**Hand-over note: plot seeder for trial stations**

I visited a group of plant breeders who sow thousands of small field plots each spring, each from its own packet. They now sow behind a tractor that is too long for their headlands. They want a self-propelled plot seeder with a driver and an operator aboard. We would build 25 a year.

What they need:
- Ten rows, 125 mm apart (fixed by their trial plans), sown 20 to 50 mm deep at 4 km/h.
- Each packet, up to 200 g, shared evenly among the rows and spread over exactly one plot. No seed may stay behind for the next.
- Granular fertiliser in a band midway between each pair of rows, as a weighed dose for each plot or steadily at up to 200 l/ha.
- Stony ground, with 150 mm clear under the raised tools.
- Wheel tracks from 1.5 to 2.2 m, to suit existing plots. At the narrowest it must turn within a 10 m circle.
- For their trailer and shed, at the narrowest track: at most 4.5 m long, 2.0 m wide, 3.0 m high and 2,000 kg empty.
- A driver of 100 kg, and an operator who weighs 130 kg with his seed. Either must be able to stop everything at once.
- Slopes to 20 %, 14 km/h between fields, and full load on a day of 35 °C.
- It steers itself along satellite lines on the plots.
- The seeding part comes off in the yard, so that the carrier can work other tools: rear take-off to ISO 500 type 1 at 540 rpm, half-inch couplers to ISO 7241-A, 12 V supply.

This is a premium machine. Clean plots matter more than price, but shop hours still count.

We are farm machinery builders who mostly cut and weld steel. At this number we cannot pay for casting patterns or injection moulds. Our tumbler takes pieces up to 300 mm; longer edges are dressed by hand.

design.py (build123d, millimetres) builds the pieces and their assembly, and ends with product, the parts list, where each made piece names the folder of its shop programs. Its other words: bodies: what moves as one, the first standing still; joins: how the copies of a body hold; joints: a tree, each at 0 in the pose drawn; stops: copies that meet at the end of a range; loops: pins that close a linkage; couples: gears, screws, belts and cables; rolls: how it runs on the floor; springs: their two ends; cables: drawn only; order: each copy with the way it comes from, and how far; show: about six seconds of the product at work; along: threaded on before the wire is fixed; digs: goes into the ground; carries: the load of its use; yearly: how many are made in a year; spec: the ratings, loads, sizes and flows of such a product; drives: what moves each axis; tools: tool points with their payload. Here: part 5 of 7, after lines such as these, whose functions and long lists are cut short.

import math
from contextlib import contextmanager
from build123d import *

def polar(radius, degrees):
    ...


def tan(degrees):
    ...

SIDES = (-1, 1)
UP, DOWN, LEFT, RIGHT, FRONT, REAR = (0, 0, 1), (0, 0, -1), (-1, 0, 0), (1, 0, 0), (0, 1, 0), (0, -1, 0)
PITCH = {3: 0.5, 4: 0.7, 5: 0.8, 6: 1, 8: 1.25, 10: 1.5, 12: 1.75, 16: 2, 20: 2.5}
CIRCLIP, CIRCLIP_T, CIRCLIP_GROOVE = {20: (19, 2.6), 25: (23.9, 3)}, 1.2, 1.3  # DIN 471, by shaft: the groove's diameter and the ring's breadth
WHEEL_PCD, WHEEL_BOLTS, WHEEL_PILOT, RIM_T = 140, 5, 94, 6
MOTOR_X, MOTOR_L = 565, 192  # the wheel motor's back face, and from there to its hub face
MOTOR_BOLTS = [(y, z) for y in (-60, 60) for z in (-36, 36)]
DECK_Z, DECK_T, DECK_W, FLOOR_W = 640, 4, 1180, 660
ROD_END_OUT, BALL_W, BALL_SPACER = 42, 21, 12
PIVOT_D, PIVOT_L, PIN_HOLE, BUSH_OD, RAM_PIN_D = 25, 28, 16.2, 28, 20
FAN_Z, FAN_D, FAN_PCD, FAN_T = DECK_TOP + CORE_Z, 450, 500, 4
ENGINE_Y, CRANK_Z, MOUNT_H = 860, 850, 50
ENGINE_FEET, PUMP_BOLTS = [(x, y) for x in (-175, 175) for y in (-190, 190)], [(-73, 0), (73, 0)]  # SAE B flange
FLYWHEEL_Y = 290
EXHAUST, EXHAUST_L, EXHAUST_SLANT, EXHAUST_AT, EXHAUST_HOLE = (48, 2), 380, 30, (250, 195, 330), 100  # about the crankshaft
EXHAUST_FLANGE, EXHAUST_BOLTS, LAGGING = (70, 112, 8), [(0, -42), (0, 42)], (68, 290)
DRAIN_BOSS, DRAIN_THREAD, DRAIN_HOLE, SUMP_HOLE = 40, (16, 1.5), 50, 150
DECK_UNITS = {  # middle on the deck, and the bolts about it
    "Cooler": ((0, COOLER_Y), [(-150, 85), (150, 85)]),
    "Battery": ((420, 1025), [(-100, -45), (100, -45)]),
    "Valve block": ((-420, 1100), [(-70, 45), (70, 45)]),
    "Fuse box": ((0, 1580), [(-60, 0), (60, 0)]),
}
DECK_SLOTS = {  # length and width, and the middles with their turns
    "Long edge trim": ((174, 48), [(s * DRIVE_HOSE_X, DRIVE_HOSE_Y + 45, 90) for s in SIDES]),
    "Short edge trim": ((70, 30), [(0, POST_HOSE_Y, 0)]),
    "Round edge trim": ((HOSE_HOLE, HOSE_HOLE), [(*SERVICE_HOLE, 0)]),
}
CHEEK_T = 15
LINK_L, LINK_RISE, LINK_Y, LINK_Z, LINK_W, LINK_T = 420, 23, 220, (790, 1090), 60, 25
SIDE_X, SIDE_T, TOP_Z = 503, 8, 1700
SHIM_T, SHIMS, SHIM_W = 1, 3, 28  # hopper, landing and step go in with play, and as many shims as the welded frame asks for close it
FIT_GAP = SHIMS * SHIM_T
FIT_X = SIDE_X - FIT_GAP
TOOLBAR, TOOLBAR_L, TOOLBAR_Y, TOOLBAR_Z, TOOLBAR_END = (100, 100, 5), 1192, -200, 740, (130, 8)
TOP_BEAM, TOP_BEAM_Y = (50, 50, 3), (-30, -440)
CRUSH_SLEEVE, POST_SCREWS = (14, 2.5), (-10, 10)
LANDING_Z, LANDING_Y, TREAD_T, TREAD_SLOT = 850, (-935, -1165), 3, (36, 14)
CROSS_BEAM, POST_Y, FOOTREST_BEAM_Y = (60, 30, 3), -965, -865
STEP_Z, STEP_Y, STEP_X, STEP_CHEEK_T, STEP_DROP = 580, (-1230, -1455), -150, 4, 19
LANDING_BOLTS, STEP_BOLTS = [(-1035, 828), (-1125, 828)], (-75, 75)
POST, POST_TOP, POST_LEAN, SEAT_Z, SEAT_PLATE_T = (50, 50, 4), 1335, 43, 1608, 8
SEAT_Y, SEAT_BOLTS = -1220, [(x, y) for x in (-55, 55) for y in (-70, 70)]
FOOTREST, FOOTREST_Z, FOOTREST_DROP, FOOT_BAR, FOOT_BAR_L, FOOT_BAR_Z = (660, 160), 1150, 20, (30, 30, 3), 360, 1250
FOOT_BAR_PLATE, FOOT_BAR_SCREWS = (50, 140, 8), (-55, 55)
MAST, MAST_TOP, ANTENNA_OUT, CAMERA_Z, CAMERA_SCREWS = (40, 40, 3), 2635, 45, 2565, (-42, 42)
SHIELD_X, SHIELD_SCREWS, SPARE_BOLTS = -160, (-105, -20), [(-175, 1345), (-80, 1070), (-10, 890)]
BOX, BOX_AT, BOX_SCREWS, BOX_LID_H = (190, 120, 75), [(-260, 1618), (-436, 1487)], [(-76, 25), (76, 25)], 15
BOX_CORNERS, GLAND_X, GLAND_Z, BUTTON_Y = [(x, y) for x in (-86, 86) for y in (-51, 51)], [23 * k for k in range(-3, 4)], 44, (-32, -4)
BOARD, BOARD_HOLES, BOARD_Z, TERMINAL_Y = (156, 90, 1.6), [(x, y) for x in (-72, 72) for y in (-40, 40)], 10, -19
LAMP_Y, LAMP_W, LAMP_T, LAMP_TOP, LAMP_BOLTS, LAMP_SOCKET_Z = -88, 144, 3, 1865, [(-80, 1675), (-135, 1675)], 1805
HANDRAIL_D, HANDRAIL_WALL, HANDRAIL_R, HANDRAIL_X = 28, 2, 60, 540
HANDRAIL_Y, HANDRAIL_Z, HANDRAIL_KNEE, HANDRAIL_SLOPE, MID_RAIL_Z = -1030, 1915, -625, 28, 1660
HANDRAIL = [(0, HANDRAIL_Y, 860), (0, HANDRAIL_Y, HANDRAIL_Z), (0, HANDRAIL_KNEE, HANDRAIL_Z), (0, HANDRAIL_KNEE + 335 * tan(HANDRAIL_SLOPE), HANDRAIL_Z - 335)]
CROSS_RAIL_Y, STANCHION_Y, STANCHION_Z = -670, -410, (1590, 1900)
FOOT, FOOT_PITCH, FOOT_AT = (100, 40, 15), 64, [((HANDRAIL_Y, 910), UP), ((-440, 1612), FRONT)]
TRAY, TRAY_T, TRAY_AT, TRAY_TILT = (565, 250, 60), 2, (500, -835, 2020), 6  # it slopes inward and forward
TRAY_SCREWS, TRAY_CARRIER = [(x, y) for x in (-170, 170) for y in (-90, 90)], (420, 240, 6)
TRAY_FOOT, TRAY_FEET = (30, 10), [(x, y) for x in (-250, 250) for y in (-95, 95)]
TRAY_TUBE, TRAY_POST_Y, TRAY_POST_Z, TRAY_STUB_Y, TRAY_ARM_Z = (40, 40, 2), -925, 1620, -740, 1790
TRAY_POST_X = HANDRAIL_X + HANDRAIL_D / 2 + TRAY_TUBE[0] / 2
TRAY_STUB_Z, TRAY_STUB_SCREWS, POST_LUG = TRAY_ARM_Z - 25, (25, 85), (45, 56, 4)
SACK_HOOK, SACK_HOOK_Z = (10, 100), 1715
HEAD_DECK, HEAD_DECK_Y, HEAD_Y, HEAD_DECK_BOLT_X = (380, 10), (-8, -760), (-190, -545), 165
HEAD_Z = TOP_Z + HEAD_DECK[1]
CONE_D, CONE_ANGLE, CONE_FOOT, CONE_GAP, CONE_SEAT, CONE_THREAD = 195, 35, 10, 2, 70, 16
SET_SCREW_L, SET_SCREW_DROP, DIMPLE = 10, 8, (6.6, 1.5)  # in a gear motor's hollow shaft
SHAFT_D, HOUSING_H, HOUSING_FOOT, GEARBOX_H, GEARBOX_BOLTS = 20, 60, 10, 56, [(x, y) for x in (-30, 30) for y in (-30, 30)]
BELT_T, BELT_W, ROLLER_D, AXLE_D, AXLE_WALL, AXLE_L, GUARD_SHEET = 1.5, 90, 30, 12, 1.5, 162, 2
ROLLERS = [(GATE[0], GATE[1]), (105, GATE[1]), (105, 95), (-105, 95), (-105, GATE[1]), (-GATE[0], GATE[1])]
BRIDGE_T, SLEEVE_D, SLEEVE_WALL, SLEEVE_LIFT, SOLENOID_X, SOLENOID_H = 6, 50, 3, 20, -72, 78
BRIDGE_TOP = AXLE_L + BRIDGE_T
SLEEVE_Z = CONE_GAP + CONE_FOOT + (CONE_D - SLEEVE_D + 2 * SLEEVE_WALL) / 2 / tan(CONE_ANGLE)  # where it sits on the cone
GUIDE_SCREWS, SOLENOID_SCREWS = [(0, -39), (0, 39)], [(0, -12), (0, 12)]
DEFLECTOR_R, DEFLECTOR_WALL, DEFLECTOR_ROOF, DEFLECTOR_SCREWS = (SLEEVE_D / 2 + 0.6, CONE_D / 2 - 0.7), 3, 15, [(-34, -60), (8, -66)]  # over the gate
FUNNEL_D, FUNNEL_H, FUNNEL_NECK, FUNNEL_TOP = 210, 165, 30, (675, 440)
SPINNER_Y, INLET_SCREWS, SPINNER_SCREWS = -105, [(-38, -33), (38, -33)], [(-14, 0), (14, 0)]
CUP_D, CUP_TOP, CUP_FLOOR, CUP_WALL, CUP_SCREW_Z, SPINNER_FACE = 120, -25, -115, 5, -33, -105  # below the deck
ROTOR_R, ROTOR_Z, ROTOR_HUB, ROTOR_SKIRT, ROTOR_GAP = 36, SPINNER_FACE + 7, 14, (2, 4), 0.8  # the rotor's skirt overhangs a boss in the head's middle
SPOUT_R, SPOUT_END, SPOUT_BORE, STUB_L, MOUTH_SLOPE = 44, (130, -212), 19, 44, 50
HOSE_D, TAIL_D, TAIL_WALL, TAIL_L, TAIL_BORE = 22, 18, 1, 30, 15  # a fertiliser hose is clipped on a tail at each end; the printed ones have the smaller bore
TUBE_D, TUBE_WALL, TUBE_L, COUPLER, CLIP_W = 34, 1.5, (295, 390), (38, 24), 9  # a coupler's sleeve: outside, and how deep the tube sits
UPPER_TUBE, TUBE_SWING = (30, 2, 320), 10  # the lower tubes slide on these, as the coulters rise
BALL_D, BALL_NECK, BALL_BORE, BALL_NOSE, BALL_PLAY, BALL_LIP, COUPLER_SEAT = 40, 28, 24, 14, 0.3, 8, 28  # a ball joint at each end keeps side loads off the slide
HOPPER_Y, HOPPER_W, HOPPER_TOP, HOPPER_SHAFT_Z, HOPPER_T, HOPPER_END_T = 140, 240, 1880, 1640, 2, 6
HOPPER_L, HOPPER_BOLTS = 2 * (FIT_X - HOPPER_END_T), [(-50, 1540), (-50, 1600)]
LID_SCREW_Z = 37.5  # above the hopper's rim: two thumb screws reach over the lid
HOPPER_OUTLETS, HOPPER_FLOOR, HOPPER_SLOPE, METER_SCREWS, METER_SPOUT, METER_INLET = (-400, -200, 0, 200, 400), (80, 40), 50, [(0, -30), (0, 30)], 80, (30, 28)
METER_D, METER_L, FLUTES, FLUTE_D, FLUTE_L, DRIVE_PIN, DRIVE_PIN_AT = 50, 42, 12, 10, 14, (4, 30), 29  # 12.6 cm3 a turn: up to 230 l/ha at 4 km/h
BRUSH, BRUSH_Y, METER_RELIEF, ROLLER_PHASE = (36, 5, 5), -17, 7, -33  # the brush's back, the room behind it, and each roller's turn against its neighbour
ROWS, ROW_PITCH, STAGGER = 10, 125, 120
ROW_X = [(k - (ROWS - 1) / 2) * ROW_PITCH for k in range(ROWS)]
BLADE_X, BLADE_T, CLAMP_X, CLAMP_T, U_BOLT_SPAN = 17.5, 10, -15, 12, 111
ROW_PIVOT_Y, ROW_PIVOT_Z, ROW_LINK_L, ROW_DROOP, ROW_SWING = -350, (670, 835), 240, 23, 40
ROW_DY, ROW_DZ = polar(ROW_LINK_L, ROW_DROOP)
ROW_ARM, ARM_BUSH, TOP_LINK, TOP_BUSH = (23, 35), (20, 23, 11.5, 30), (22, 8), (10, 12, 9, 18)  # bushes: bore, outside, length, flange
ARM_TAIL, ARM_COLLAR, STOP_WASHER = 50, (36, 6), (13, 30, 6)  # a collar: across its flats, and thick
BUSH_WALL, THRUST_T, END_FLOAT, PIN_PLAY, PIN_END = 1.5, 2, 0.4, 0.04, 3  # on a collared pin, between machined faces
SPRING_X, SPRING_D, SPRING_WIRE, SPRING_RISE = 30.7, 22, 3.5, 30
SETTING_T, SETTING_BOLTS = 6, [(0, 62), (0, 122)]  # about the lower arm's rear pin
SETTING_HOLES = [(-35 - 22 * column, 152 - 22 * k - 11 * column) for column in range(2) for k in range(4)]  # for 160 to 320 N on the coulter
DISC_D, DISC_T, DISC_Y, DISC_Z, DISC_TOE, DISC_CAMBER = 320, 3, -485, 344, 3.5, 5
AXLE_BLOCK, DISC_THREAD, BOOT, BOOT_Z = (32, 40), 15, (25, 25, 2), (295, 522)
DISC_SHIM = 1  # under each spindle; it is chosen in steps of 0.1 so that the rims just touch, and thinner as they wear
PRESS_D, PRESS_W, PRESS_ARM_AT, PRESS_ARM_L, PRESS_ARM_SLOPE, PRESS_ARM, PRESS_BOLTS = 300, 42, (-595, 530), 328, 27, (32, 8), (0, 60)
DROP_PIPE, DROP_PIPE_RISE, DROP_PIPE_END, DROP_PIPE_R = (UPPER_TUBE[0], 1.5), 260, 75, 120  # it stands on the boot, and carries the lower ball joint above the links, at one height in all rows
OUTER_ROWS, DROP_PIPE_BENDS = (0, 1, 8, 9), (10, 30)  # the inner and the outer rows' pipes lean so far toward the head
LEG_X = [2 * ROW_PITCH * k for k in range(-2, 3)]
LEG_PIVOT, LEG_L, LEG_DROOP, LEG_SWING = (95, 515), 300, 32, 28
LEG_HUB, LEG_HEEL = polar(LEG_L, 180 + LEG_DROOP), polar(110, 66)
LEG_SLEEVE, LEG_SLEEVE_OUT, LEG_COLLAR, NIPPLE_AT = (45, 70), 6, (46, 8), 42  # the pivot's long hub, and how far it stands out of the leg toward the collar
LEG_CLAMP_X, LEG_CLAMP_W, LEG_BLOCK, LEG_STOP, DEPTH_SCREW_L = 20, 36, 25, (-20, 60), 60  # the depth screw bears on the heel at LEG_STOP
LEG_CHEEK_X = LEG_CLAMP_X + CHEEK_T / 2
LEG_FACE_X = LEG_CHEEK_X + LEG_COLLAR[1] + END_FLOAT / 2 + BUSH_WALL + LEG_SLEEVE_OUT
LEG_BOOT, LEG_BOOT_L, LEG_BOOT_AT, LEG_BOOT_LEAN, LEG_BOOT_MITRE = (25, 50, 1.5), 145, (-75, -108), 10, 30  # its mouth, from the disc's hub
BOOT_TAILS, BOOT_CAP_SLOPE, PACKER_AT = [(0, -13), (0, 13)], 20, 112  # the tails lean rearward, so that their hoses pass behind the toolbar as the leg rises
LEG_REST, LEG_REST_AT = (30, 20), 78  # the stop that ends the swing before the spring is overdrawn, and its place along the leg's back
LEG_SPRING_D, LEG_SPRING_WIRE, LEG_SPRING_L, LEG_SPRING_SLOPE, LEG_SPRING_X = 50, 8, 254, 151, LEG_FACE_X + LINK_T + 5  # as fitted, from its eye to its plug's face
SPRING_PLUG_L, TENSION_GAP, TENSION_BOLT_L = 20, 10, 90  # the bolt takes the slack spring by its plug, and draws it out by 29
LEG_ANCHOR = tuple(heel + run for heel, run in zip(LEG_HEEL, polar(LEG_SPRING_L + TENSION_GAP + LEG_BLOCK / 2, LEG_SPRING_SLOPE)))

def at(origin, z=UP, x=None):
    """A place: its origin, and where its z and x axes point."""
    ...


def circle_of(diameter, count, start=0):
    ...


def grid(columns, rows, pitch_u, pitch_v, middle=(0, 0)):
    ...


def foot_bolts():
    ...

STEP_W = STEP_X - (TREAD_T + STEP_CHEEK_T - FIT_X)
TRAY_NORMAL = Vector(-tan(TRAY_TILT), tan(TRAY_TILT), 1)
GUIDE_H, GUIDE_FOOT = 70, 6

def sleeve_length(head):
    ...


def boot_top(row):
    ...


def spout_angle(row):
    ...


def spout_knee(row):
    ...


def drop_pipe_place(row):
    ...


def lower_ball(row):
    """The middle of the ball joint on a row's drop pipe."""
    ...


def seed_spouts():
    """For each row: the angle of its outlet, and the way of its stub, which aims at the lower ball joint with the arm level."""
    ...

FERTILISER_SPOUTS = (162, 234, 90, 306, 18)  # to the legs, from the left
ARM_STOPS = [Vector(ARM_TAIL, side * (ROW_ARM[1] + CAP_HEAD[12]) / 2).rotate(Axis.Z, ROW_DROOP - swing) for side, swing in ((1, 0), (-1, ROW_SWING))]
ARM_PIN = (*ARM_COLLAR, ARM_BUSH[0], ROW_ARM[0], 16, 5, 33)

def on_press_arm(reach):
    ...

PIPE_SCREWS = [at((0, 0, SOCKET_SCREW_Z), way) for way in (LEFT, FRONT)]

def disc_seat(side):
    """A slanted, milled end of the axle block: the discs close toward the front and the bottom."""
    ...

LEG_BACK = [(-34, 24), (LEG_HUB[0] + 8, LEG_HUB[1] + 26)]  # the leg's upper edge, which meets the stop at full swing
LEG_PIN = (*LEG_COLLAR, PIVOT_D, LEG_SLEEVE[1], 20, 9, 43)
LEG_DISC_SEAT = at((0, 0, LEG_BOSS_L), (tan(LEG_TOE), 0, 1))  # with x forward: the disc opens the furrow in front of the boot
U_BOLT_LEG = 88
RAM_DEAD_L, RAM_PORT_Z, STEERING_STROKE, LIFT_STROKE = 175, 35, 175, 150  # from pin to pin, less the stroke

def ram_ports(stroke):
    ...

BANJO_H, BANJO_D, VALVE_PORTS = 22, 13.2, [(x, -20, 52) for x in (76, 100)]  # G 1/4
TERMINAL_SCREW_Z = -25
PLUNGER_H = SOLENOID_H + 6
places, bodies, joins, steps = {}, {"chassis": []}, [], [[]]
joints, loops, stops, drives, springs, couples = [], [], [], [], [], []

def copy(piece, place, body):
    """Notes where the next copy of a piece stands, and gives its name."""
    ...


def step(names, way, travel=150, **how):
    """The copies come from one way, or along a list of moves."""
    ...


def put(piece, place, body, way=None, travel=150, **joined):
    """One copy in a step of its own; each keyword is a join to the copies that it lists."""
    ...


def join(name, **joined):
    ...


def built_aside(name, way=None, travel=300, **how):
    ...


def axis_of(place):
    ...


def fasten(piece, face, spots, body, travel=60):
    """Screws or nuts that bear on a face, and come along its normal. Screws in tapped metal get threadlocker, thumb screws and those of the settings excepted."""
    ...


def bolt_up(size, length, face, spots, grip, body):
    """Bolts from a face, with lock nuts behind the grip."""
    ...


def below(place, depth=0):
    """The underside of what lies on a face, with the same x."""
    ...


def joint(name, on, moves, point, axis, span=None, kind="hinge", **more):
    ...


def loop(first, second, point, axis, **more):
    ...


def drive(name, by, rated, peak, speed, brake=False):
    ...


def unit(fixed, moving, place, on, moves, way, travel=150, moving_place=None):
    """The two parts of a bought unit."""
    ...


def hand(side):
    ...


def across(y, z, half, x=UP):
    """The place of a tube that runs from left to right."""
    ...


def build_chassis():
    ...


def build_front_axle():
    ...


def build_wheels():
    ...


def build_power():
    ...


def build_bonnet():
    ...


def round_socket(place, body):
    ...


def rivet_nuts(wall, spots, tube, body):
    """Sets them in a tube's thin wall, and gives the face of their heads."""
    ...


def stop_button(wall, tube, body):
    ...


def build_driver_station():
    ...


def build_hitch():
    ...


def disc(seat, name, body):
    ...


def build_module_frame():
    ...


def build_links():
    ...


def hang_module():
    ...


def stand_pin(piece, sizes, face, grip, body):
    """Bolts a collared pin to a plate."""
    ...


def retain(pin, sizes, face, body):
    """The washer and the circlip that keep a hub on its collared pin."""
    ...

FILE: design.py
def build_row(row):
    x, back, name = ROW_X[row], STAGGER * (row % 2), f"row {row + 1}"
    lower, upper, coulter = f"{name} arm", f"{name} link", f"{name} coulter"
    plane, flank, hang = x + BLADE_X, x + BLADE_X + BLADE_T / 2, Vector(0, -ROW_DY, -ROW_DZ)
    front = [Vector(plane, ROW_PIVOT_Y - back, z) for z in ROW_PIVOT_Z]
    rear = [point + hang for point in front]
    beside = lambda point, there: Vector(there, point.Y, point.Z)
    clamp_y = TOOLBAR_Y - TOOLBAR[0] / 2 - CLAMP_T
    with built_aside(name, [(0, -5, 0), (0, 0, -750)]):
        plate = put("Clamp plate", (x, clamp_y + CLAMP_T / 2, TOOLBAR_Z), "module")
        put("Long blade" if back else "Short blade", (plane, 0, 0), "module", REAR, weld=plate)
        face, spots = at(beside(front[0], flank), RIGHT, FRONT), [(stop.X, stop.Y) for stop in ARM_STOPS]
        fasten("Stop washer", face, spots, "module", 30)
        heads = fasten("Screw M12x20", face * Location((0, 0, STOP_WASHER[2])), spots, "module", 30)
        with built_aside(f"{name} holder", REAR, 80):
            holder = put("Coulter holder", (plane, -back, 0), coulter)
            boot = put("Seed boot", boot_top(row) - Vector(0, 0, BOOT_Z[1] - BOOT_Z[0]), coulter, LEFT, weld=holder)
            put("Axle block", (x, DISC_Y - back, DISC_Z), coulter, FRONT, weld=boot)
            put("Hose socket", boot_top(row), coulter, UP, weld=boot)
            put("Setting plate", beside(rear[0], flank + SETTING_T / 2), coulter, RIGHT, 20)
            fasten("Bolt M8x16", at(beside(rear[0], flank - BLADE_T), LEFT, REAR), [(-u, v) for u, v in SETTING_BOLTS], coulter, 30)
        seats = [(at(beside(point, flank), RIGHT), body) for point, body in ((front[0], "module"), (rear[0], coulter))]
        pins = [stand_pin("Arm pin", ARM_PIN, face, BLADE_T, body) for face, body in seats]
        with built_aside(lower, RIGHT, 45):
            middle = flank + ARM_COLLAR[1] + BUSH_WALL + (END_FLOAT + ROW_ARM[0]) / 2
            arm = put("Lower arm", at(beside(front[0], middle), RIGHT, hang), lower)
            for point in (front[0], rear[0]):
                for s in SIDES:
                    put("Arm bush", at(beside(point, middle + s * ROW_ARM[0] / 2), (s, 0, 0)), lower, (s, 0, 0), 20, press=arm)
        for pin, (face, body) in zip(pins, seats):
            retain(pin, ARM_PIN, face, body)
        with built_aside(upper, RIGHT, 30):
            link = put("Top link", at(beside(front[1], flank + 1.5 + TOP_LINK[1] / 2), RIGHT, hang), upper)
            for point in (front[1], rear[1]):
                put("Top bush", at(beside(point, flank + 1.5), LEFT), upper, LEFT, 20, press=link)
        anchors = front[0] + (0, 0, SPRING_RISE), rear[0] + (0, *SETTING_HOLES[0])
        eyes = [beside(point, x + SPRING_X) for point in anchors]
        spring = put("Row spring", at(eyes[0], eyes[1] - eyes[0], RIGHT), "module", RIGHT, 40)
        for point, face, body in ((front[1], flank, "module"), (rear[1], flank, coulter), (anchors[0], flank, "module"), (anchors[1], flank + SETTING_T, coulter)):
            put("Shoulder screw", at(beside(point, face), RIGHT), body, RIGHT, 30)
        for s in SIDES:
            seat = Location((x, DISC_Y - back, DISC_Z)) * disc_seat(s)
            put("Disc shim", seat, coulter, axis_of(seat), 30)
            disc(seat * Location((0, 0, DISC_SHIM)), f"{name} {hand(s)} disc", coulter)
        root, hub = (Vector(flank + PRESS_ARM[1], y - back, z) for y, z in (PRESS_ARM_AT, on_press_arm(PRESS_ARM_L)))
        put("Press arm", at(root - Vector(PRESS_ARM[1] / 2, 0, 0), RIGHT, hub - root), coulter, RIGHT, 20)
        face, spots = at(root, RIGHT, hub - root), [(reach, 0) for reach in PRESS_BOLTS]
        fasten("Washer M10", face, spots[1:], coulter, 20)
        for spot, washer in zip(spots, (0, 2)):
            fasten("Bolt M10x20", face * Location((0, 0, washer)), [spot], coulter, 30)
        unit("Press axle", "Press wheel", at(beside(hub, x), LEFT), coulter, f"{name} wheel", LEFT, 60)
        fasten("Nut M12", at(hub, RIGHT), [(0, 0)], coulter, 30)
        build_drop_pipe(row, coulter)
        clip = cup_clip(lower_ball(row), coulter)
    put("U-bolt", (x + CLAMP_X, TOOLBAR_Y, TOOLBAR_Z), "module", FRONT, 150)
    fasten("Nut M10", at((x + CLAMP_X, clamp_y, TOOLBAR_Z), REAR), grid(1, 2, 0, U_BOLT_SPAN), "module", 35)
    close_cup(lower_ball(row), clip, coulter, [(110, 0, -20), (0, 0, -1000)], 55)
    joint(lower, "module", lower, beside(front[0], middle), LEFT, (0, ROW_SWING))
    joint(upper, "module", upper, front[1], LEFT, (0, ROW_SWING))
    joint(coulter, lower, coulter, beside(rear[0], middle), RIGHT, (0, ROW_SWING))
    joint(f"{name} wheel", coulter, f"{name} wheel", beside(hub, x), RIGHT)
    loop(upper, coulter, rear[1], RIGHT)
    stops.extend({"joint": lower, "at": angle, "between": [arm, head]} for angle, head in zip((0, ROW_SWING), heads))
    springs.append({"copy": spring, "from": ["module", list(eyes[0])], "to": [coulter, list(eyes[1])]})


def leg_side(leg):
    """The side on which a fertiliser leg runs, beside its furrow: toward the machine's middle."""
    return -1 if LEG_X[leg] > 0 else 1


def on_leg(leg, x, spot=(0, 0)):
    return Vector(LEG_X[leg] + leg_side(leg) * x, LEG_PIVOT[0] + spot[0], LEG_PIVOT[1] + spot[1])


def leg_boot(leg):
    return Location(on_leg(leg, 0, LEG_HUB) + (0, *LEG_BOOT_AT), (LEG_BOOT_LEAN, 0, 0))


def boot_cap(leg):
    return leg_boot(leg) * Location((0, 0, LEG_BOOT_L), (BOOT_CAP_SLOPE, 0, 0))


def boot_tails(leg):
    return [boot_cap(leg) * Location((*spot, 0)) for spot in BOOT_TAILS]


def leg_clamp(leg):
    return Vector(on_leg(leg, LEG_CLAMP_X).X, TOOLBAR_Y, TOOLBAR_Z)


def leg_stop(leg):
    """The place of the block on which the leg's back lies at full swing."""
    near, far = (Vector(0, *spot).rotate(Axis.X, -LEG_SWING) for spot in LEG_BACK)
    along = (far - near).normalized()
    return at(on_leg(leg, LEG_CHEEK_X) + near + along * LEG_REST_AT + along.cross(Vector(RIGHT)) * (LEG_REST[1] / 2), (leg_side(leg), 0, 0), along)


def build_leg(leg):
    name, inward, body = f"fertiliser leg {leg + 1}", Vector(leg_side(leg), 0, 0), "module"
    middle, pull, seat = LEG_FACE_X + LINK_T / 2, Vector(0, *polar(1, LEG_SPRING_SLOPE)), at(on_leg(leg, LEG_CHEEK_X), inward)
    clamp, tip = at(leg_clamp(leg) + (0, TOOLBAR[0] / 2 + CLAMP_T, 0), FRONT), at(on_leg(leg, middle, LEG_STOP), REAR)
    with built_aside(f"fertiliser coulter {leg + 1}", FRONT, 400):
        plate = put("Leg clamp", clamp.position - (0, CLAMP_T / 2, 0), body)
        bracket = put("Leg bracket", on_leg(leg, LEG_CLAMP_X), body, FRONT, weld=plate)
        put("Spring block", at(on_leg(leg, LEG_CHEEK_X, LEG_ANCHOR), inward, pull), body, inward, weld=bracket)
        put("Depth block", at(on_leg(leg, LEG_CHEEK_X, (LEG_STOP[0] - 5 - LEG_BLOCK / 2, LEG_STOP[1])), inward), body, inward, weld=bracket)
        stop = put("Leg stop", leg_stop(leg), body, inward, weld=bracket)
        pin = stand_pin("Leg pin", LEG_PIN, seat, CHEEK_T, body)
        with built_aside(f"depth screw {leg + 1}", REAR, 40):  # screwed in, it lifts the disc from 105 deep to clear of the soil
            screw = put(f"Bolt M12x{DEPTH_SCREW_L}", tip * Location((0, 0, DEPTH_SCREW_L)), body)
            put("Thin nut", tip * Location((0, 0, 5 + LEG_BLOCK)), body, FRONT, 40)
        with built_aside(name, inward, 100):
            arm = put("Fertiliser leg", on_leg(leg, middle), name)
            sleeve, boss = at(on_leg(leg, LEG_FACE_X - LEG_SLEEVE_OUT), inward), at(on_leg(leg, LEG_FACE_X, LEG_HUB), -inward)
            hub = put("Leg hub", sleeve, name, inward, weld=arm)
            put("Disc boss", boss, name, -inward, weld=arm)
            packer = put("Boot packer", leg_boot(leg) * at(inward * LEG_FACE_X + (0, 0, PACKER_AT), -inward), name, -inward, weld=arm)
            boot = put("Fertiliser boot", leg_boot(leg), name, -inward, weld=packer)
            cap = put("Boot cap", boot_cap(leg), name, axis_of(boot_cap(leg)), weld=boot)
            for tail in boot_tails(leg):
                put("Hose tail", tail, name, axis_of(tail), weld=cap)
            for end in (below(sleeve), sleeve * Location((0, 0, LEG_SLEEVE[1]))):
                put("Leg bush", end, name, axis_of(end), 30, press=hub)
            put("Grease nipple", sleeve * at((LEG_SLEEVE[0] / 2, 0, NIPPLE_AT), RIGHT), name, FRONT, 20)
        retain(pin, LEG_PIN, seat, body)
        disc(boss * LEG_DISC_SEAT, f"fertiliser disc {leg + 1}", name)
        eye = on_leg(leg, LEG_SPRING_X, LEG_HEEL)
        plug = at(eye + pull * LEG_SPRING_L, pull)
        spring = put("Leg spring", at(eye, pull), body, inward, 60)  # it goes on slack, and the bolt then tensions it
        put("Shoulder screw", at(on_leg(leg, LEG_FACE_X + LINK_T, LEG_HEEL), inward), name, inward, 30)
        put("Thin nut", below(plug, -TENSION_GAP), body, inward, 60)  # it locks the bolt to the block
        put(f"Bolt M12x{TENSION_BOLT_L}", plug * Location((0, 0, TENSION_GAP + LEG_BLOCK)), body, pull, TENSION_BOLT_L + 10)
    for s, way in zip(SIDES, ([(0, 35, 0), (0, 0, -50), -inward * 70, (0, 700, 0)], FRONT)):
        put("Nut M10", at(clamp.position + (0, 0, s * U_BOLT_SPAN / 2), FRONT), body, way, 400)
    for tail in boot_tails(leg):
        tail_clip(tail * Location((0, 0, TAIL_L)), inward, name)
    joint(name, body, name, on_leg(leg, middle), LEFT, (0, LEG_SWING))
    stops.extend({"joint": name, "at": angle, "between": [arm, other]} for angle, other in ((0, screw), (LEG_SWING, stop)))
    springs.append({"copy": spring, "from": [name, list(eye)], "to": [body, list(plug.position)]})


def build_coulters():
    for leg in range(len(LEG_X)):
        put("U-bolt", Location(leg_clamp(leg), (0, 0, 180)), "module", REAR, 150)
    for row in range(ROWS):
        build_row(row)
    for leg in range(len(LEG_X)):
        build_leg(leg)


def gear_motor(place, moves, way):
    motor = unit("Gear motor", "Gear motor output", place, "module", moves, way)
    joint(moves, "module", moves, place.position, axis_of(place))
    drive(moves, motor, 10, 20, 180)  # 60:1


def set_screw(place, moves):
    there = place * at((18, 0, -GEARBOX_H - SET_SCREW_DROP), RIGHT)
    put("Set screw", there, moves, axis_of(there), 20)


def build_head(head):
    body, name = "module", ("front", "rear")[head]
    top = Location((0, HEAD_Y[head], HEAD_Z))
    under, cone, sleeve = top * Location((0, 0, -HEAD_DECK[1])), f"{name} cone", f"{name} funnel"
    with built_aside(f"{name} spindle", UP, 120):
        housing = put("Bearing housing", top, body)
        rings = [unit(f"Bearing {size} outer", f"Bearing {size} inner", top * Location((0, 0, z)), body, cone, UP, 70) for size, z in ((6004, 6), (6204, HOUSING_H - 14))]
        put("Cone shaft", top, cone, UP, press=[inner for _, inner in rings])
        join(housing, press=[outer for outer, _ in rings])
    gear_motor(under, cone, DOWN)
    fasten("Screw M6x30", top * Location((0, 0, HOUSING_FOOT)), GEARBOX_BOLTS, body)
    set_screw(under, cone)
    put("Spinner inlet", under * Location((0, SPINNER_Y, 0)), body, DOWN)
    fasten("Screw M6x20", top * Location((0, SPINNER_Y, 0)), INLET_SCREWS, body)
    cone_copy = put("Cone", top, cone, UP)
    rollers = []
    for k, spot in enumerate(ROLLERS, 1):
        roller = f"{name} roller {k}"
        rollers.append((roller, put("Belt roller", top * Location((*spot, 0.5)), roller, [Vector(spot).normalized() * 5, (0, 0, 170)])))
        put("Roller axle", top * Location((*spot, 0)), body, UP, 170)
        joint(roller, body, roller, (top * Location((*spot, 0))).position, UP)
    belt = copy("Cone belt", top * Location((0, 0, CONE_GAP)), body)
    step([belt], None, in_place="wound")
    couples.extend({"follows": roller, "drive": cone, "between": [wheel, cone_copy], "belt": belt, "crossed": True} for roller, wheel in rollers)
    bridge = top * Location((0, 0, BRIDGE_TOP))
    coil = bridge * Location((SOLENOID_X, 0, 0))
    with built_aside(f"{name} bridge", UP):
        put("Bridge", top * Location((0, 0, AXLE_L)), body)
        put("Deflector", top, body, DOWN)
        fasten("Long tapping screw", bridge, DEFLECTOR_SCREWS, body)
        put("Sleeve guide", bridge, body, UP)
        fasten("Screw M5x12", bridge * Location((0, 0, GUIDE_FOOT)), GUIDE_SCREWS, body, 80)
        solenoid = unit("Solenoid", "Plunger", coil, body, sleeve, UP)
        fasten("Screw M4x12", below(coil, BRIDGE_T), SOLENOID_SCREWS, body)
    put("Wind guard", bridge, body, UP)
    fasten("Large washer", bridge * Location((0, 0, GUARD_SHEET)), ROLLERS, body, 20)
    fasten("Screw M8x180", bridge * Location((0, 0, GUARD_SHEET + 2)), ROLLERS, body, 200)
    with built_aside(sleeve, UP):
        tube = put(("Long sleeve", "Short sleeve")[head], top * Location((0, 0, SLEEVE_Z)), sleeve)
        put("Sleeve arm", bridge * Location((0, 0, PLUNGER_H)), sleeve, DOWN, weld=tube)
    fasten("Nut M6", coil * Location((0, 0, PLUNGER_H + 6)), [(0, 0)], sleeve, 20)
    joint(sleeve, body, sleeve, top.position, UP, (0, SLEEVE_LIFT), "slide")
    drive(sleeve, solenoid, 40, 80, 150)
    return sleeve, tube


def fertiliser_spout(angle):
    return at(Vector(*polar(SPOUT_END[0], angle), SPOUT_END[1] - STUB_L) + (0, HEAD_Y[0] + SPINNER_Y, TOP_Z), DOWN)


def meter_spout(x):
    return at((x, HOPPER_Y, HOPPER_SHAFT_Z - METER_SPOUT), DOWN)


def build_spinner(head):
    body, spinner, inlet = "module", ("front spinner", "rear spinner")[head], Location((0, HEAD_Y[head] + SPINNER_Y, TOP_Z))
    with built_aside(spinner, [[(0, 0, -110), (0, 330, 0), (0, 0, -30), (0, 900, 0)], [(0, 0, -40), (300, 0, 0), (0, -1500, 0)]][head]):
        put(("Fertiliser head", "Seed head")[head], inlet, body)
        face = inlet * Location((0, 0, SPINNER_FACE))
        motor = unit("Spinner motor", "Spinner shaft", face, body, spinner, DOWN)
        fasten("Screw M4x10", face * Location((0, 0, CUP_WALL)), SPINNER_SCREWS, body, 100)
        put("Spinner rotor", inlet * Location((0, 0, ROTOR_Z)), spinner, UP, press=motor[1])
    for s in SIDES:
        fasten("Screw M5x12", inlet * at((s * CUP_D / 2, 0, CUP_SCREW_Z), (s, 0, 0)), [(0, 0)], body, 30)
    for angle in [FERTILISER_SPOUTS, ()][head]:
        tail_clip(fertiliser_spout(angle), (*polar(1, angle), 0), body)
    joint(spinner, body, spinner, face.position, UP)
    drive(spinner, motor, 0.1, 0.3, 8400)  # at 2 A, and at 5 A as it starts; 200 g of seed in 5 s ask 0.01 N m


def tube_run(row):
    """The middles of a row's two ball joints."""
    return spout_knee(row) + seed_spouts()[row][1] * STUB_L, lower_ball(row).position


def tube_travel(row):
    """How far the tubes close over the row's whole swing."""
    (back, up), (start, end) = polar(ROW_LINK_L, ROW_SWING - ROW_DROOP), tube_run(row)
    return math.ceil((end - start).length - (end + (0, ROW_DY - back, ROW_DZ + up) - start).length)


def cup_clip(ball, body):
    return put("Hose clip", ball * Location((0, 0, COUPLER_SEAT + CLIP_W / 2)), body, -axis_of(ball), 60)


def close_cup(ball, clip, body, way_out, round_pipe=0):
    """The clip waits further down the tube while the halves go on, and is tightened on the second, which shuts the first in."""
    for half in (Plane(ball), Plane(ball * Rot(Z=180))):
        past = Vector(half.y_dir.X, half.y_dir.Y).normalized() * math.copysign(round_pipe, half.y_dir.X)
        name = copy("Cup half", half.location, body)
        step([name], [half.x_dir * 29, *[past] * bool(round_pipe), *way_out], aside={clip: list(half.z_dir * 30)})
    join(clip, clamp=name)


def build_drop_pipe(row, body):
    put("Outer drop pipe" if row in OUTER_ROWS else "Inner drop pipe", drop_pipe_place(row), body, UP, 300)
    for screw in PIPE_SCREWS:
        put("Set screw", Location(boot_top(row)) * screw * Location((0, 0, DROP_PIPE[0] / 2 + SET_SCREW_L)), body, axis_of(screw), 20)


def tail_clip(tip, side, body):
    """It binds a fertiliser hose on the tail whose tip is at that place; its screw lies on that side."""
    put("Tail clip", at(below(tip, CLIP_W + 3).position, axis_of(tip), side), body, axis_of(tip), 25)


def build_seed_tube(row):
    """A telescope between two ball joints. The row's stops end its travel, so it can neither part nor bottom."""
    (start, end), length, name = tube_run(row), TUBE_L[row in OUTER_ROWS], f"seed tube {row + 1}"
    way, top, ball = (end - start).normalized(), f"upper {name}", at(start, end - start, (*polar(1, spout_angle(row)), 0))
    with built_aside(name, way, 800):
        put("Upper seed tube", ball * Location((0, 0, COUPLER_SEAT)), top)
        lower = put("Long seed tube" if row in OUTER_ROWS else "Short seed tube", at(end - way * (COUPLER_SEAT + length), way), name, way, length)
        put("Tube coupler", at(end, way), name, way, 40, glue=lower)
        clip = cup_clip(ball, top)
    close_cup(ball, clip, top, [way * 900])
    joint(top, "module", top, start, way, (-TUBE_SWING, TUBE_SWING), "ball")
    joint(name, top, name, end - way * (COUPLER_SEAT + length), -way, (0, tube_travel(row)), "slide")
    loop(name, f"row {row + 1} coulter", end, way, type="ball")


def build_metering():
    body = "module"
    with built_aside("head deck", [(0, 0, 200), (0, -1500, 0)]):
        put("Head deck", (0, 0, HEAD_Z), body)
        sleeves = [build_head(head) for head in (0, 1)]
    bolt_up(8, 75, Location((0, 0, HEAD_Z)), [(s * HEAD_DECK_BOLT_X, y) for s in SIDES for y in TOP_BEAM_Y], HEAD_DECK[1] + TOP_BEAM[1], body)
    for head, (sleeve, tube) in enumerate(sleeves):
        put("Funnel", (0, HEAD_Y[head], HEAD_Z + SLEEVE_Z + sleeve_length(head) - FUNNEL_NECK), sleeve, UP, 40, glue=tube)
        build_spinner(head)
    for row in range(ROWS):
        build_seed_tube(row)


def shim_pack(piece, side, x, bolts, way):
    """Fills the gap that begins at x on that side, round a pair of bolts."""
    first, second = (Vector(side * x, *spot) for spot in bolts)
    for k in range(SHIMS):
        put(piece, at((first + second) / 2, (side, 0, 0), second - first) * Location((0, 0, k * SHIM_T)), "module", way, 80)


def build_hopper():
    body, axis = "module", Location((0, HOPPER_Y, HOPPER_SHAFT_Z))
    with built_aside("hopper", FRONT, 250):
        trough = put("Hopper trough", axis, body)
        ends = [put("Hopper end", axis * Location((s * (FIT_X - HOPPER_END_T / 2), 0, 0)), body, (s, 0, 0), weld=trough) for s in SIDES]
        turns = [axis * Location((x, 0, 0), (k * ROLLER_PHASE, 0, 0)) for k, x in enumerate(HOPPER_OUTLETS)]
        for k, (x, turn) in enumerate(zip(HOPPER_OUTLETS, turns), 1):
            with built_aside(f"granule meter {k}", DOWN, 150):
                put("Granule meter", axis * Location((x, 0, 0)), body)
                put("Meter brush", axis * Location((x, 0, 0)), body, UP, 40)
            fasten("Tapping screw", axis * Location((x, 0, HOPPER_FLOOR[1] + HOPPER_T)), METER_SCREWS, body, 260)
            put("Fluted roller", turn * at((0, 0, 0), RIGHT, UP), "granule shaft", RIGHT, METER_L + 5)
        put("Shaft bearing", axis * at((FIT_X, 0, 0), RIGHT), body, RIGHT, snap=ends[1])
        face = axis * at((-FIT_X, 0, 0), RIGHT, DOWN)
        gear_motor(face, "granule shaft", LEFT)
        fasten("Screw M6x16", face * Location((0, 0, HOPPER_END_T)), [spot for spot in GEARBOX_BOLTS if spot[0] > 0], body, 30)
        shaft = put("Granule shaft", axis * at((0, 0, 0), RIGHT, UP), "granule shaft", RIGHT, 1150)
        for turn in turns:
            pin = turn * at((DRIVE_PIN_AT, DRIVE_PIN[1] / 2, 0), FRONT)
            put("Drive pin", pin, "granule shaft", axis_of(pin), 50, press=shaft)
        set_screw(face, "granule shaft")
        for x in HOPPER_OUTLETS:
            tail_clip(meter_spout(x), FRONT, body)
    for s in SIDES:
        shim_pack("Hopper shim", s, FIT_X, HOPPER_BOLTS, FRONT)
        bolt_up(8, 30, outside(s), [(s * y, z) for y, z in HOPPER_BOLTS], SIDE_T + FIT_GAP + HOPPER_END_T, body)
    put("Hopper lid", (0, HOPPER_Y, HOPPER_TOP), body, UP, rests=trough)
    for s in SIDES:
        fasten("Thumb screw", outside(s, FIT_X), [(s * HOPPER_Y, HOPPER_TOP + LID_SCREW_Z)], body, 30)


def outside(side, x=SIDE_X + SIDE_T):
    """A face that looks outward on that side, with v up; its u is side * y."""
    return at((side * x, 0, 0), (side, 0, 0), (0, side, 0))


def build_stairs():
    body = "module"
    step([copy("Landing", (0, 0, LANDING_Z), body)], REAR, 300)
    with built_aside("step", DOWN):
        put("Step", at((STEP_X - STEP_W / 2, sum(STEP_Y) / 2, STEP_Z), DOWN), body)
        for s, x in zip(SIDES, (STEP_X - STEP_W, STEP_X)):
            put("Step cheek", (x + s * STEP_CHEEK_T / 2, 0, 0), body, (s, 0, 0))
            bolt_up(8, 20, outside(s, s * x + STEP_CHEEK_T), [(s * (sum(STEP_Y) / 2 + y), STEP_Z - STEP_DROP) for y in STEP_BOLTS], STEP_CHEEK_T + TREAD_T, body)
    for s, x, inner, length in ((-1, FIT_X, TREAD_T + STEP_CHEEK_T, 30), (1, FIT_X, TREAD_T, 25), (1, STEP_X + STEP_CHEEK_T, STEP_CHEEK_T, 30)):
        shim_pack("Stair shim", s, x, LANDING_BOLTS, DOWN)
        bolt_up(8, length, outside(s, x + FIT_GAP + SIDE_T), [(s * y, z) for y, z in LANDING_BOLTS], SIDE_T + FIT_GAP + inner, body)
    front, back = POST_Y + POST[1] / 2, at((0, POST_Y - POST[1] / 2, 0), REAR)
    put("Footrest", (0, front, FOOTREST_Z), body, UP, 900)
    fasten("Screw M8x65", back, [(x, FOOTREST_Z - FOOTREST_DROP) for x in POST_SCREWS], body, 100)
    for x in POST_SCREWS:
        put("Nut M8", at((x, front + TREAD_T, FOOTREST_Z - FOOTREST_DROP), FRONT), body, [(0, 20, 0), (15 * x, 0, 0), (0, 0, -80), (0, -900, 0)])
    with built_aside("foot bar", FRONT, 40):
        plate = put("Foot bar plate", at((0, front, FOOT_BAR_Z), FRONT), body)
        put("Foot bar", at((POST[0] / 2, front + FOOT_BAR_PLATE[2] + FOOT_BAR[1] / 2, FOOT_BAR_Z), LEFT, UP), body, FRONT, weld=plate)
    for z in FOOT_BAR_SCREWS:
        put("Bolt M8x75", at((0, front + FOOT_BAR_PLATE[2], FOOT_BAR_Z + z), FRONT), body, [(0, 80, 0), (200, 0, 0), (0, 0, 900)])
    fasten("Nut M8", back, [(0, FOOT_BAR_Z + z) for z in FOOT_BAR_SCREWS], body, 40)

def tray_place(side):
    return at((side * TRAY_AT[0], *TRAY_AT[1:]), (side * TRAY_NORMAL.X, TRAY_NORMAL.Y, 1), (side, 0, tan(TRAY_TILT)))


def build_rails():
    body, mid = "module", (0, HANDRAIL_Y + HANDRAIL_D / 2, MID_RAIL_Z)
    with built_aside("handrails", UP, 1200):
        cross = put("Cross rail", across(CROSS_RAIL_Y, HANDRAIL_Z + HANDRAIL_D, HANDRAIL_X + HANDRAIL_D / 2), body)
        for s in SIDES:
            out, x = (s, 0, 0), s * TRAY_POST_X
            rail = put("Handrail", (s * HANDRAIL_X, 0, 0), body, DOWN, weld=cross)
            knee = put("Mid rail", at((s * HANDRAIL_X, *mid[1:]), FRONT, LEFT), body, out, weld=rail)
            feet = [put("Rail foot", at((s * (SIDE_X + SIDE_T), *spot), out, way), body, (-s, 0, 0), weld=rail) for spot, way in FOOT_AT]
            post = put("Tray post", at((x, TRAY_POST_Y, TRAY_POST_Z), UP, RIGHT if s > 0 else REAR), body, out, weld=[rail, knee])
            arm = put("Tray arm", at((x, TRAY_POST_Y + TRAY_TUBE[0] / 2, TRAY_ARM_Z), FRONT), body, out, weld=post)
            for z, tube in ((MID_RAIL_Z, knee), (HANDRAIL_Z, rail)):
                put("Post lug", (s * (HANDRAIL_X + (HANDRAIL_D + POST_LUG[2]) / 2), TRAY_POST_Y - TRAY_TUBE[0] / 2, z), body, out, weld=[post, tube])
            stub = put("Tray stub", at((x, TRAY_STUB_Y, TRAY_STUB_Z), UP, out), body, out, weld=[arm, rail])
            gusset = put("Tray gusset", at((0, TRAY_STUB_Y - TRAY_TUBE[0] / 2 - 3, 0), UP, out), body, out, weld=stub)
            put("Tray carrier", tray_place(s), body, UP, weld=[post, gusset])
            shift, slope = Vector(s * HANDRAIL_X, 0, 0), Vector(HANDRAIL[-1]) - Vector(HANDRAIL[-2])
            ends = [(cross, (s * (HANDRAIL_X + HANDRAIL_D / 2), CROSS_RAIL_Y, HANDRAIL_Z + HANDRAIL_D), out), (rail, shift + HANDRAIL[0], DOWN), (rail, shift + HANDRAIL[-1], slope)]
            for tube, end, way in ends:
                put("Tube plug", at(end, way), body, way, 20, press=tube)
            if s < 0:
                foot = (-HANDRAIL_X, STANCHION_Y, STANCHION_Z[0])
                stanchion = put("Stanchion", foot, body, LEFT, weld=feet[1])
                put("Tube plug", at(foot, DOWN), body, DOWN, 20, press=stanchion)
            else:
                put("Sack hook", at((HANDRAIL_X, HANDRAIL_Y - HANDRAIL_D / 2, SACK_HOOK_Z), REAR), body, REAR, weld=rail)
    for s in SIDES:
        fasten("Bolt M8x16", outside(-s, -SIDE_X), [(-s * y, z) for y, z in foot_bolts()], body, 40)
        spots = [(s * TRAY_STUB_Y, TRAY_STUB_Z + z) for z in TRAY_STUB_SCREWS]  # fixing points for a packet holder
        fasten("Screw M5x12", rivet_nuts(outside(s, TRAY_POST_X + TRAY_TUBE[0] / 2), spots, f"Tray stub-{1 + (s > 0)}", body), spots, body)
        tray = put("Packet tray", tray_place(s), body, UP)
        fasten("Screw M6x8", tray_place(s) * Location((0, 0, TRAY_T)), TRAY_SCREWS, body)
        for spot in TRAY_FEET:
            put("Tray foot", tray_place(s) * Location((*spot, 0)), body, -axis_of(tray_place(s)), 20, glue=tray)
    put("Terminal", (-HANDRAIL_X, STANCHION_Y, STANCHION_Z[1]), body, UP, 60)
    put("Set screw", at((-HANDRAIL_X - HANDRAIL_D / 2 - SET_SCREW_L, STANCHION_Y, STANCHION_Z[1] + TERMINAL_SCREW_Z), LEFT), body, LEFT, 20)
    stop_button(OPERATOR_STOP, "Tray post-2", body)


OPERATOR_STOP = at((TRAY_POST_X - TRAY_TUBE[0] / 2, TRAY_POST_Y, TRAY_ARM_Z), LEFT)


def box_place(box):
    return outside(-1) * Location((-BOX_AT[box][0], BOX_AT[box][1], 0))


def build_fittings():
    body, left = "module", outside(-1)
    seat = Location((0, SEAT_Y, SEAT_Z))
    put("Operator seat", seat, body, UP)
    fasten("Bolt M8x20", below(seat, SEAT_PLATE_T), SEAT_BOLTS, body, 30)
    put("Sack", (0, 0, LANDING_Z), body, REAR, 300, rests="Landing-1")
    antenna = Location((0, TOP_BEAM_Y[0] - ANTENNA_OUT, MAST_TOP + 6))
    put("Antenna", antenna, body, UP)
    fasten("Antenna bolt", below(antenna, 6), [(0, 0)], body, 30)
    camera = rivet_nuts(at((0, TOP_BEAM_Y[0] - MAST[1] / 2, CAMERA_Z), REAR), [(0, z) for z in CAMERA_SCREWS], "Mast-1", body)
    put("Camera", camera, body, REAR)
    fasten("Screw M5x20", camera * Location((0, 0, 4)), [(0, z) for z in CAMERA_SCREWS], body, 25)
    with built_aside("lamp", LEFT):
        put("Lamp bracket", (-SIDE_X - SIDE_T - LAMP_T, LAMP_Y, 0), body)
        beacon = Location((57 - SIDE_X - SIDE_T, LAMP_Y, LAMP_TOP))
        put("Beacon", beacon, body, UP)
        fasten("Screw M5x12", below(beacon, LAMP_T), [(0, -30), (0, 30)], body)
        round_socket(left * Location((-LAMP_Y, LAMP_SOCKET_Z, LAMP_T)), body)
    fasten("Bolt M8x12", left * Location((0, 0, LAMP_T)), [(-y, z) for y, z in LAMP_BOLTS], body)
    fasten("Bolt M8x12", left, [(-y, z) for y, z in SPARE_BOLTS], body)  # fixing points for further equipment
    for base, spare in zip(map(box_place, (0, 1)), ([], GLAND_X[-1:])):
        put("Box base", base, body, LEFT)
        fasten("Sealing washer", base * Location((0, 0, 3)), BOX_SCREWS, body, 80)
        fasten("Screw M4x10", base * Location((0, 0, 3.8)), BOX_SCREWS, body, 80)
        put("Driver board", base * Location((0, 0, BOARD_Z)), body, LEFT)
        fasten("Screw M3x8", base * Location((0, 0, BOARD_Z + BOARD[2])), BOARD_HOLES, body, 80)
        underside = base * at((0, -BOX[1] / 2, GLAND_Z), REAR)
        fasten("Gland", underside, [(x, 0) for x in GLAND_X if x not in spare], body, 15)
        for x in spare:
            fasten("Blanking plug", underside, [(x, 0)], body, 15)
        fasten("Push button", base * at((BOX[0] / 2, 0, GLAND_Z), RIGHT, FRONT), [(v, 0) for v in BUTTON_Y], body, 22)
        put("Box lid", base * Location((0, 0, BOX[2] - BOX_LID_H)), body, LEFT)
        fasten("Screw M4x20", base * Location((0, 0, BOX[2] - 5)), BOX_CORNERS, body)


def build_shield():
    spots = [(x, 0) for x in SHIELD_SCREWS]
    face = rivet_nuts(at((SHIELD_X, TOP_BEAM_Y[1] - TOP_BEAM[0] / 2, TOP_Z - TOP_BEAM[1] / 2), REAR), spots, "Rear beam-1", "module")
    put("Motor shield", face.position + Vector(0, -1, 0), "module", DOWN, 200)
    fasten("Screw M5x20", face * Location((0, 0, 2)), spots, "module", 22)


build_chassis()
build_front_axle()
build_power()
build_bonnet()
build_wheels()
build_driver_station()
build_hitch()
build_links()
with built_aside("seeding module", REAR, 1200):
    build_module_frame()
    build_stairs()
    build_hopper()
    build_metering()
    build_shield()
    build_coulters()
    build_rails()
    build_fittings()
hang_module()

# ---------------------------------------------------------------- the product

GREY, GREEN, BLUE, BLACK, ZINC = "#85878b paint", "#6cc431 paint", "#1c78c4 paint", "black paint", "zinc steel"
S235, S355, SHEET_ALUMINIUM, BAR_ALUMINIUM = "mild steel S235", "structural steel S355", "aluminium 5052-H32", "aluminium 6061-T6"


def made(material, finish, *names):
    return {name: {"folder": name.lower().replace(" ", "_").replace("-", "_"), "material": material, "finish": finish} for name in names}


def bought(label, material, finish, grams, threads=(), **more):
    return {"bought": label, "material": material, "finish": finish, "grams": grams} | ({"threads": list(threads)} if threads else {}) | more


def thread(size, start, end, male=False, pitch=None):
    return {"male": male, "d": size, "pitch": pitch or PITCH[size], "from": list(start), "to": list(end)}


def threads_at(size, spots, z0, z1):
    return [thread(size, (*spot, z0), (*spot, z1)) for spot in spots]


def on_deck(name, label, material, finish, grams):
    return {name: bought(label, material, finish, grams, threads_at(8, DECK_UNITS[name][1], 0, 14))}


def ram(name, stroke, pin, barrel_grams, rod_grams, rating, threads=()):
    label = f"hydraulic cylinder 40/25 x {stroke}, eye ends for {pin} mm pins, {rating}"
    return {name: bought(label, "steel", BLACK, barrel_grams, threads), f"{name} rod": bought(label, "steel, hard chromed", "chrome", rod_grams)}


def wheel_drive(name, label, case_grams):
    return {f"{name} motor": bought(label, "cast iron", "dark grey paint", case_grams, threads_at(16, [(z, y) for y, z in MOTOR_BOLTS], 0, 24)),
            f"{name} hub": bought(label, "steel", "dark grey paint", 8000, threads_at(16, circle_of(WHEEL_PCD, WHEEL_BOLTS), MOTOR_L, 172))}


WHEEL_MOTOR = "radial piston wheel motor 255 cm3, 400 bar, with hub bearings, spring brake and speed sensor"
FRONT_MOTOR = "radial piston wheel motor 255 cm3, 400 bar, with hub bearings, without brake"
WHEEL = "wheel 10.0/75-15.3 with lugged tyre, five bolts on 140"
FAN = f"brushless fan motor 12 V 850 W, 3000 rpm, with built-in driver and speed input, suction blades {FAN_D} and guard, steel sleeves in the flange"
TAKE_OFF = "orbit motor 80 cm3, 200 bar, with 1 3/8 inch take-off stub"
STEERING = "hydrostatic steering unit 80 cm3 with built-in proportional steering valve 12 V 2 A, column and wheel"
STOP = "emergency stop station 68 x 68 with fixing ears, 40 mm head, 2 NC"
GEAR_MOTOR = "worm gear motor 12 V 60 W, 60:1, 30 rpm, 10 N m, hollow shaft 20, with encoder"
SPINNER_MOTOR = "DC motor 12 V 15 W, 1500 rpm, 42 mm, sealed ball bearings, knurled shaft"
SOLENOID = "tubular push solenoid 12 V 48 W, 40 mm, stroke 20"
DISC = "seed disc 320 x 3, boron steel 50 HRC, with sealed hub and M12 spindle"
PRESS_WHEEL = "press wheel 300 x 42 with sealed bearings and M12 axle"
ROD_END = "rod end M16, male, right-hand, bore 16, 23.2 kN"

pieces = {
    **made(S355, GREY, "Rail", "Outrigger", "Rear tube", "Deck", "Hook plate", "Take-off plate", "Front swing plate", "Rear swing plate", "Axle stop", "Post foot", "Rear pad", "Steering post", "Steering plate", "Mirror bar", "Weight base", "Front weight"),
    **made(S355, GREY, "Rear slide", "Nut bar", "Rear arm", "Guard tube", "Wheel guard", "Axle beam", "Front slide", "Beam pad", "Pivot block", "Lug rail", "Lug foot", "Steering lug", "Tie tube", "Tie plug", "Knuckle plate", "Knuckle lug", "Steering arm"),
    **made(S355, GREY, "Hitch cheek", "Hitch bar", "Lift beam", "Ram lug", "Lift link", "Upright", "Left side plate", "Right side plate", "Toolbar", "Toolbar end", "Front beam", "Rear beam"),
    **made(S355, GREY, "Cross beam", "Seat beam", "Post tie", "Crush sleeve", "Landing rib", "Step cheek", "Seat post", "Seat arm", "Seat plate", "Mast", "Mast cap", "Clamp plate", "Short blade", "Long blade"),
    **made(S355, GREY, "Leg clamp", "Leg bracket", "Spring block", "Depth block", "Leg stop"),
    **made(S355, BLACK, "Fertiliser leg", "Leg hub", "Disc boss", "Boot packer", "Press arm"),
    **made("stainless steel 304", BLACK, "Fertiliser boot", "Boot cap", "Hose tail"),
    **made(S235, GREY, "Mudguard stay"),
    **made(S235, BLACK, "Tank shell", "Oil tank shell", "Tank side", "Gauge side", "Suction side", "Cover side", "Tank top", "Oil tank top", "Tank ring", "Tank boss", "Tank foot", "Drain boss", "Filler neck", "Fuel neck"),
    **made(S235, GREEN, "Mudguard", "Bonnet side", "Bonnet rear", "Bonnet front", "Left door", "Right door", "Seat box top", "Seat box side"),
    **made(S235, GREEN, "Handrail", "Mid rail", "Cross rail", "Stanchion", "Rail foot", "Sack hook", "Tray post", "Post lug", "Tray arm", "Tray stub", "Tray gusset", "Tray carrier"),
    **made(S355, BLUE, "Lower arm", "Coulter holder", "Seed boot", "Hose socket", "Axle block"),
    **made(S355, ZINC, "Top link", "Setting plate", "Tie rod", "Foot bar", "Foot bar plate"),
    **made("alloy steel 42CrMo4", ZINC, "Kingpin", "Pivot pin", "Link pin", "Ram pin", "Arm pin", "Leg pin"),
    **made("galvanised steel DX51D", ZINC, "Landing", "Step", "Footrest"),
    **made("stainless steel 304", "stainless steel", "Connection panel", "Motor shield", "Stair shim", "Hopper shim", "Roller axle", "Granule shaft", "Cone shaft", "Exhaust pipe", "Exhaust flange"),
    **made(SHEET_ALUMINIUM, "#d4d6d9 paint", "Packet tray", "Lamp bracket"),
    **made(SHEET_ALUMINIUM, "aluminium", "Hopper trough", "Hopper end", "Hopper lid", "Head deck", "Bridge", "Sleeve arm"),
    **made(BAR_ALUMINIUM, "aluminium", "Bearing housing", "Cone", "Long sleeve", "Short sleeve", "Spinner inlet"),
    **made("acetal (POM)", "white plastic", "Belt roller", "Sleeve guide", "Shaft bearing"),
    **made("ASA", "#6cc431 plastic", "Bonnet lid"),
    **made("PC", "clear", "Wind guard"),
    **made("PA12", "black plastic", "Funnel", "Granule meter", "Fluted roller", "Deflector"),
    **made("PA12", "#cfcbc6 plastic", "Seed head", "Fertiliser head", "Spinner rotor"),
    **made("PP", "#d8d2c0 plastic", "Upper seed tube"),
    **made("PVC", "#d8d2c0 plastic", "Short seed tube", "Long seed tube"),
    **made("PA12", "#a3323a plastic", "Cup half"),
    **made("PA12", "#d8d2c0 plastic", "Tube coupler"),
    **made(S235, "#b98a66 paint", "Inner drop pipe", "Outer drop pipe"),
    **made("FR4", "green", "Driver board"),
    **{name: {"bought": f"{standard} {name.split()[1]}"} for name in places for kind, standard in (("Bolt M", "ISO4017"), ("Screw M", "ISO4762"), ("Nut M", "ISO7040"), ("Washer M", "ISO7089")) if name.startswith(kind)},
    **{f"Bearing {size} {ring}": {"bought": f"BEARING {size}"} for size in (6004, 6204) for ring in ("outer", "inner")},
    "Jam nut": {"bought": "ISO4035 M16"},
    "Thin nut": {"bought": "ISO4035 M12"},
    "Bulkhead nut": {"bought": "ISO4035 M20x1.5"},
    "Clinch nut": {"bought": "CLINCH M6"},
    "Rivet nut": bought("blind rivet nut M5, flat head, sheet 0.5-3, steel", ZINC, ZINC, 1.96, [thread(5, (0, 0, -6.5), (0, 0, -12))]),
    "Set screw": {"bought": f"ISO4026 M6x{SET_SCREW_L}"},
    "Tapping screw": {"bought": "TAPPING 4.8x13"},
    "Long tapping screw": {"bought": "TAPPING 4.8x19"},
    "Sealing washer": {"bought": "NYLON M4"},
    "Thumb screw": bought("knurled thumb screw M6 x 12, with collar, head 24 x 15", "stainless steel 303", "stainless steel", 28.2, [thread(6, (0, 0, 0), (0, 0, -12), True)]),
    "Gland": {"bought": "GLAND M16", "finish": "black plastic"},
    "Blanking plug": bought("blanking plug M16 x 1.5 with O-ring, IP68", "PA6", "black plastic", 3, [thread(16, (0, 0, 0), (0, 0, -8), True, 1.5)]),
    "Large washer": bought("large washer ISO7093 M8, 24 x 2", "mild steel", ZINC, 6.2),
    "Tray foot": bought("self-adhesive rubber foot 30 x 10, 14 kg", "rubber EPDM", "black rubber", 7),
    "Hose clip": bought(f"worm-drive hose clip DIN 3017, 32 to 50, band {CLIP_W}", "stainless steel", "stainless steel", 18),
    "Tail clip": bought(f"worm-drive hose clip DIN 3017, 16 to 27, band {CLIP_W}", "stainless steel", "stainless steel", 14),
    "Drive pin": bought("slotted spring pin ISO 8752 4 x 30, heavy duty, stainless", "stainless spring steel 301", "stainless steel", 1.77),
    "Meter brush": bought("strip brush, stainless back 5 x 5, nylon bristles 0.3, trimmed to 24 high and 36 long", "PA6 and stainless steel", "black plastic", 6),
    "Ball spacer": bought(f"spacer ring 17 x 30 x {BALL_SPACER}", "steel", ZINC, 45),
    **{name: bought(f"rubber edge trim for {DECK_T} mm sheet, round a slot {length} x {width}", "rubber EPDM", "black rubber", round(length / 9), flexible=True) for name, ((length, width), _) in DECK_SLOTS.items()},
    "Tube plug": bought("tube end plug for tube dia. 28 x 2", "HDPE", "black plastic", 3.5),
    "Grommet 8": bought("push-in cable grommet for a 25 mm hole, bore 8, 2 mm panel", "rubber NBR", "black rubber", 3, flexible=True),
    "Drain plug": bought("screw plug DIN910 M16x1.5, steel, hexagon head 17", S235, ZINC, 37.4, [thread(DRAIN_THREAD[0], (0, 0, -2.25), (0, 0, -12), True, DRAIN_THREAD[1])]),
    "Sealing ring": bought("flat sealing ring DIN 7603 16 x 20 x 1.5, copper, for M16", "copper", "copper", 1.4),
    "Kingpin bush": bought("flanged composite bush 30 x 34 x 26, flange 42", "mild steel strip with sintered bronze and PTFE lining", "tin-plated steel", 46),
    "Link bush": bought("flanged composite bush 35 x 39 x 26, flange 47", "mild steel strip with sintered bronze and PTFE lining", "tin-plated steel", 55),
    "Arm bush": bought("flanged composite bush 20 x 23 x 11.5, flange 30", "mild steel strip with sintered bronze and PTFE lining", "tin-plated steel", 12.5),
    "Leg bush": bought("flanged wrapped bronze bush 25 x 28 x 25, flange 35, with grease pockets", "phosphor bronze", "bronze", 31),
    "Grease nipple": bought("grease nipple DIN 71412 A, M6", "steel", ZINC, 2.5, [thread(6, (0, 0, 0), (0, 0, -5.5), True)]),
    **{f"Thrust washer {bore}": bought(f"support washer DIN 988 S {bore} x {outer} x {THRUST_T}, hardened", "spring steel", "steel", grams) for bore, outer, grams in ((20, 28, 4.7), (25, 35, 7.4))},
    **{f"Circlip {shaft}": bought(f"external circlip DIN 471 {shaft} x {CIRCLIP_T}", "spring steel", "blackened steel", grams, flexible=True) for shaft, grams in ((20, 1.3), (25, 1.9))},
    "Stop washer": bought("thick washer DIN 7349 13 x 30 x 6", "mild steel", ZINC, 27),
    "Disc shim": bought("shim ring 12 x 18 x 1, steel, DIN 988", "steel", "steel", 1.1),
    "Top bush": bought("flanged composite bush 10 x 12 x 9, flange 18", "mild steel strip with sintered bronze and PTFE lining", "tin-plated steel", 3.39),
    "Shoulder screw": bought("shoulder screw 10 x 10, M8, ISO 7379, 12.9, zinc flake coated", "alloy steel", "zinc flake steel", 20, [thread(8, (0, 0, 0), (0, 0, -13), True)]),
    "U-bolt": bought("square U-bolt M10 for 100 mm tube, 8.8", "steel", ZINC, 235, [thread(10, (0, -U_BOLT_LEG, z), (0, -50, z), True) for _, z in grid(1, 2, 0, U_BOLT_SPAN)]),
    "Antenna bolt": bought("hexagon bolt 5/8-11 UNC x 7/8", "stainless steel", "stainless steel", 70, [thread(15.88, (0, 0, 0), (0, 0, -22), True, 2.31)]),
    "Rod end": bought(ROD_END, ZINC, ZINC, 132, [thread(16, (0, 0, -66), (0, 0, -26), True)]),
    "Rod end ball": bought(ROD_END, "bearing steel", "chrome", 53),
    **ram("Steering ram", STEERING_STROKE, PIVOT_D, 2750, 1560, "180 bar, with a position sensor in the rod, 0.5 to 4.5 V"),
    **ram("Lift ram", LIFT_STROKE, RAM_PIN_D, 2309, 1469, "250 bar", [thread(BANJO_D, (x, 0, RAM_PORT_Z), (x, 0, RAM_PORT_Z - 12), pitch=1.337) for x in ram_ports(LIFT_STROKE)]),
    "Holding valve": bought("over-centre load-holding valve G 1/4, 350 bar, relief at 230 bar, with pilot pipe, for banjo mounting on a cylinder", "steel", ZINC, 820),
    "Banjo bolt": bought("banjo bolt G 1/4 x 32 with seals", "steel", ZINC, 38, [thread(BANJO_D, (0, 0, -20), (0, 0, -BANJO_H - 10), True, 1.337)]),
    **wheel_drive("Wheel", WHEEL_MOTOR, 22000),
    **wheel_drive("Front wheel", FRONT_MOTOR, 19000),
    "Rim": bought(WHEEL, "steel", "#b9bdc3 paint", 14000),
    "Tyre": bought(WHEEL, "rubber NR", "black rubber", 21000),
    "Engine": bought("diesel engine, three cylinders, 2.2 l, 36.4 kW, Stage V, with lagged exhaust filter and 12 V 150 A alternator", "cast iron", "dark grey paint", 221500, [thread(12, (x, FLYWHEEL_Y, 0), (x, FLYWHEEL_Y - 25, 0)) for x, _ in PUMP_BOLTS] + [thread(8, *(Vector(EXHAUST_AT) + (x, 0, z) for x in (0, -14))) for _, z in EXHAUST_BOLTS]),
    "Exhaust lagging": bought(f"push-on exhaust lagging sleeve for {EXHAUST[0]} mm pipe, {LAGGING[0]} x {LAGGING[1]}, 750 C", "glass fibre felt", "#b9bdc3 fabric", 200),
    "Lagging clip": bought(f"worm-drive hose clip DIN 3017, 60 to 80, band {CLIP_W}", "stainless steel", "stainless steel", 24),
    "Engine mount": bought("waisted engine mount 75 x 50, M12 stud and tapped hole", "steel and rubber", "black", 520, [thread(12, (0, 0, 0), (0, 0, -37), True), thread(12, (0, 0, MOUNT_H), (0, 0, 37))]),
    "Pumps": bought("variable piston pump 45 cm3, 400 bar, with charge pump, 10 micron charge filter, 20 cm3 gear pump and suction manifold DN32, SAE B", "cast iron", BLACK, 37000),
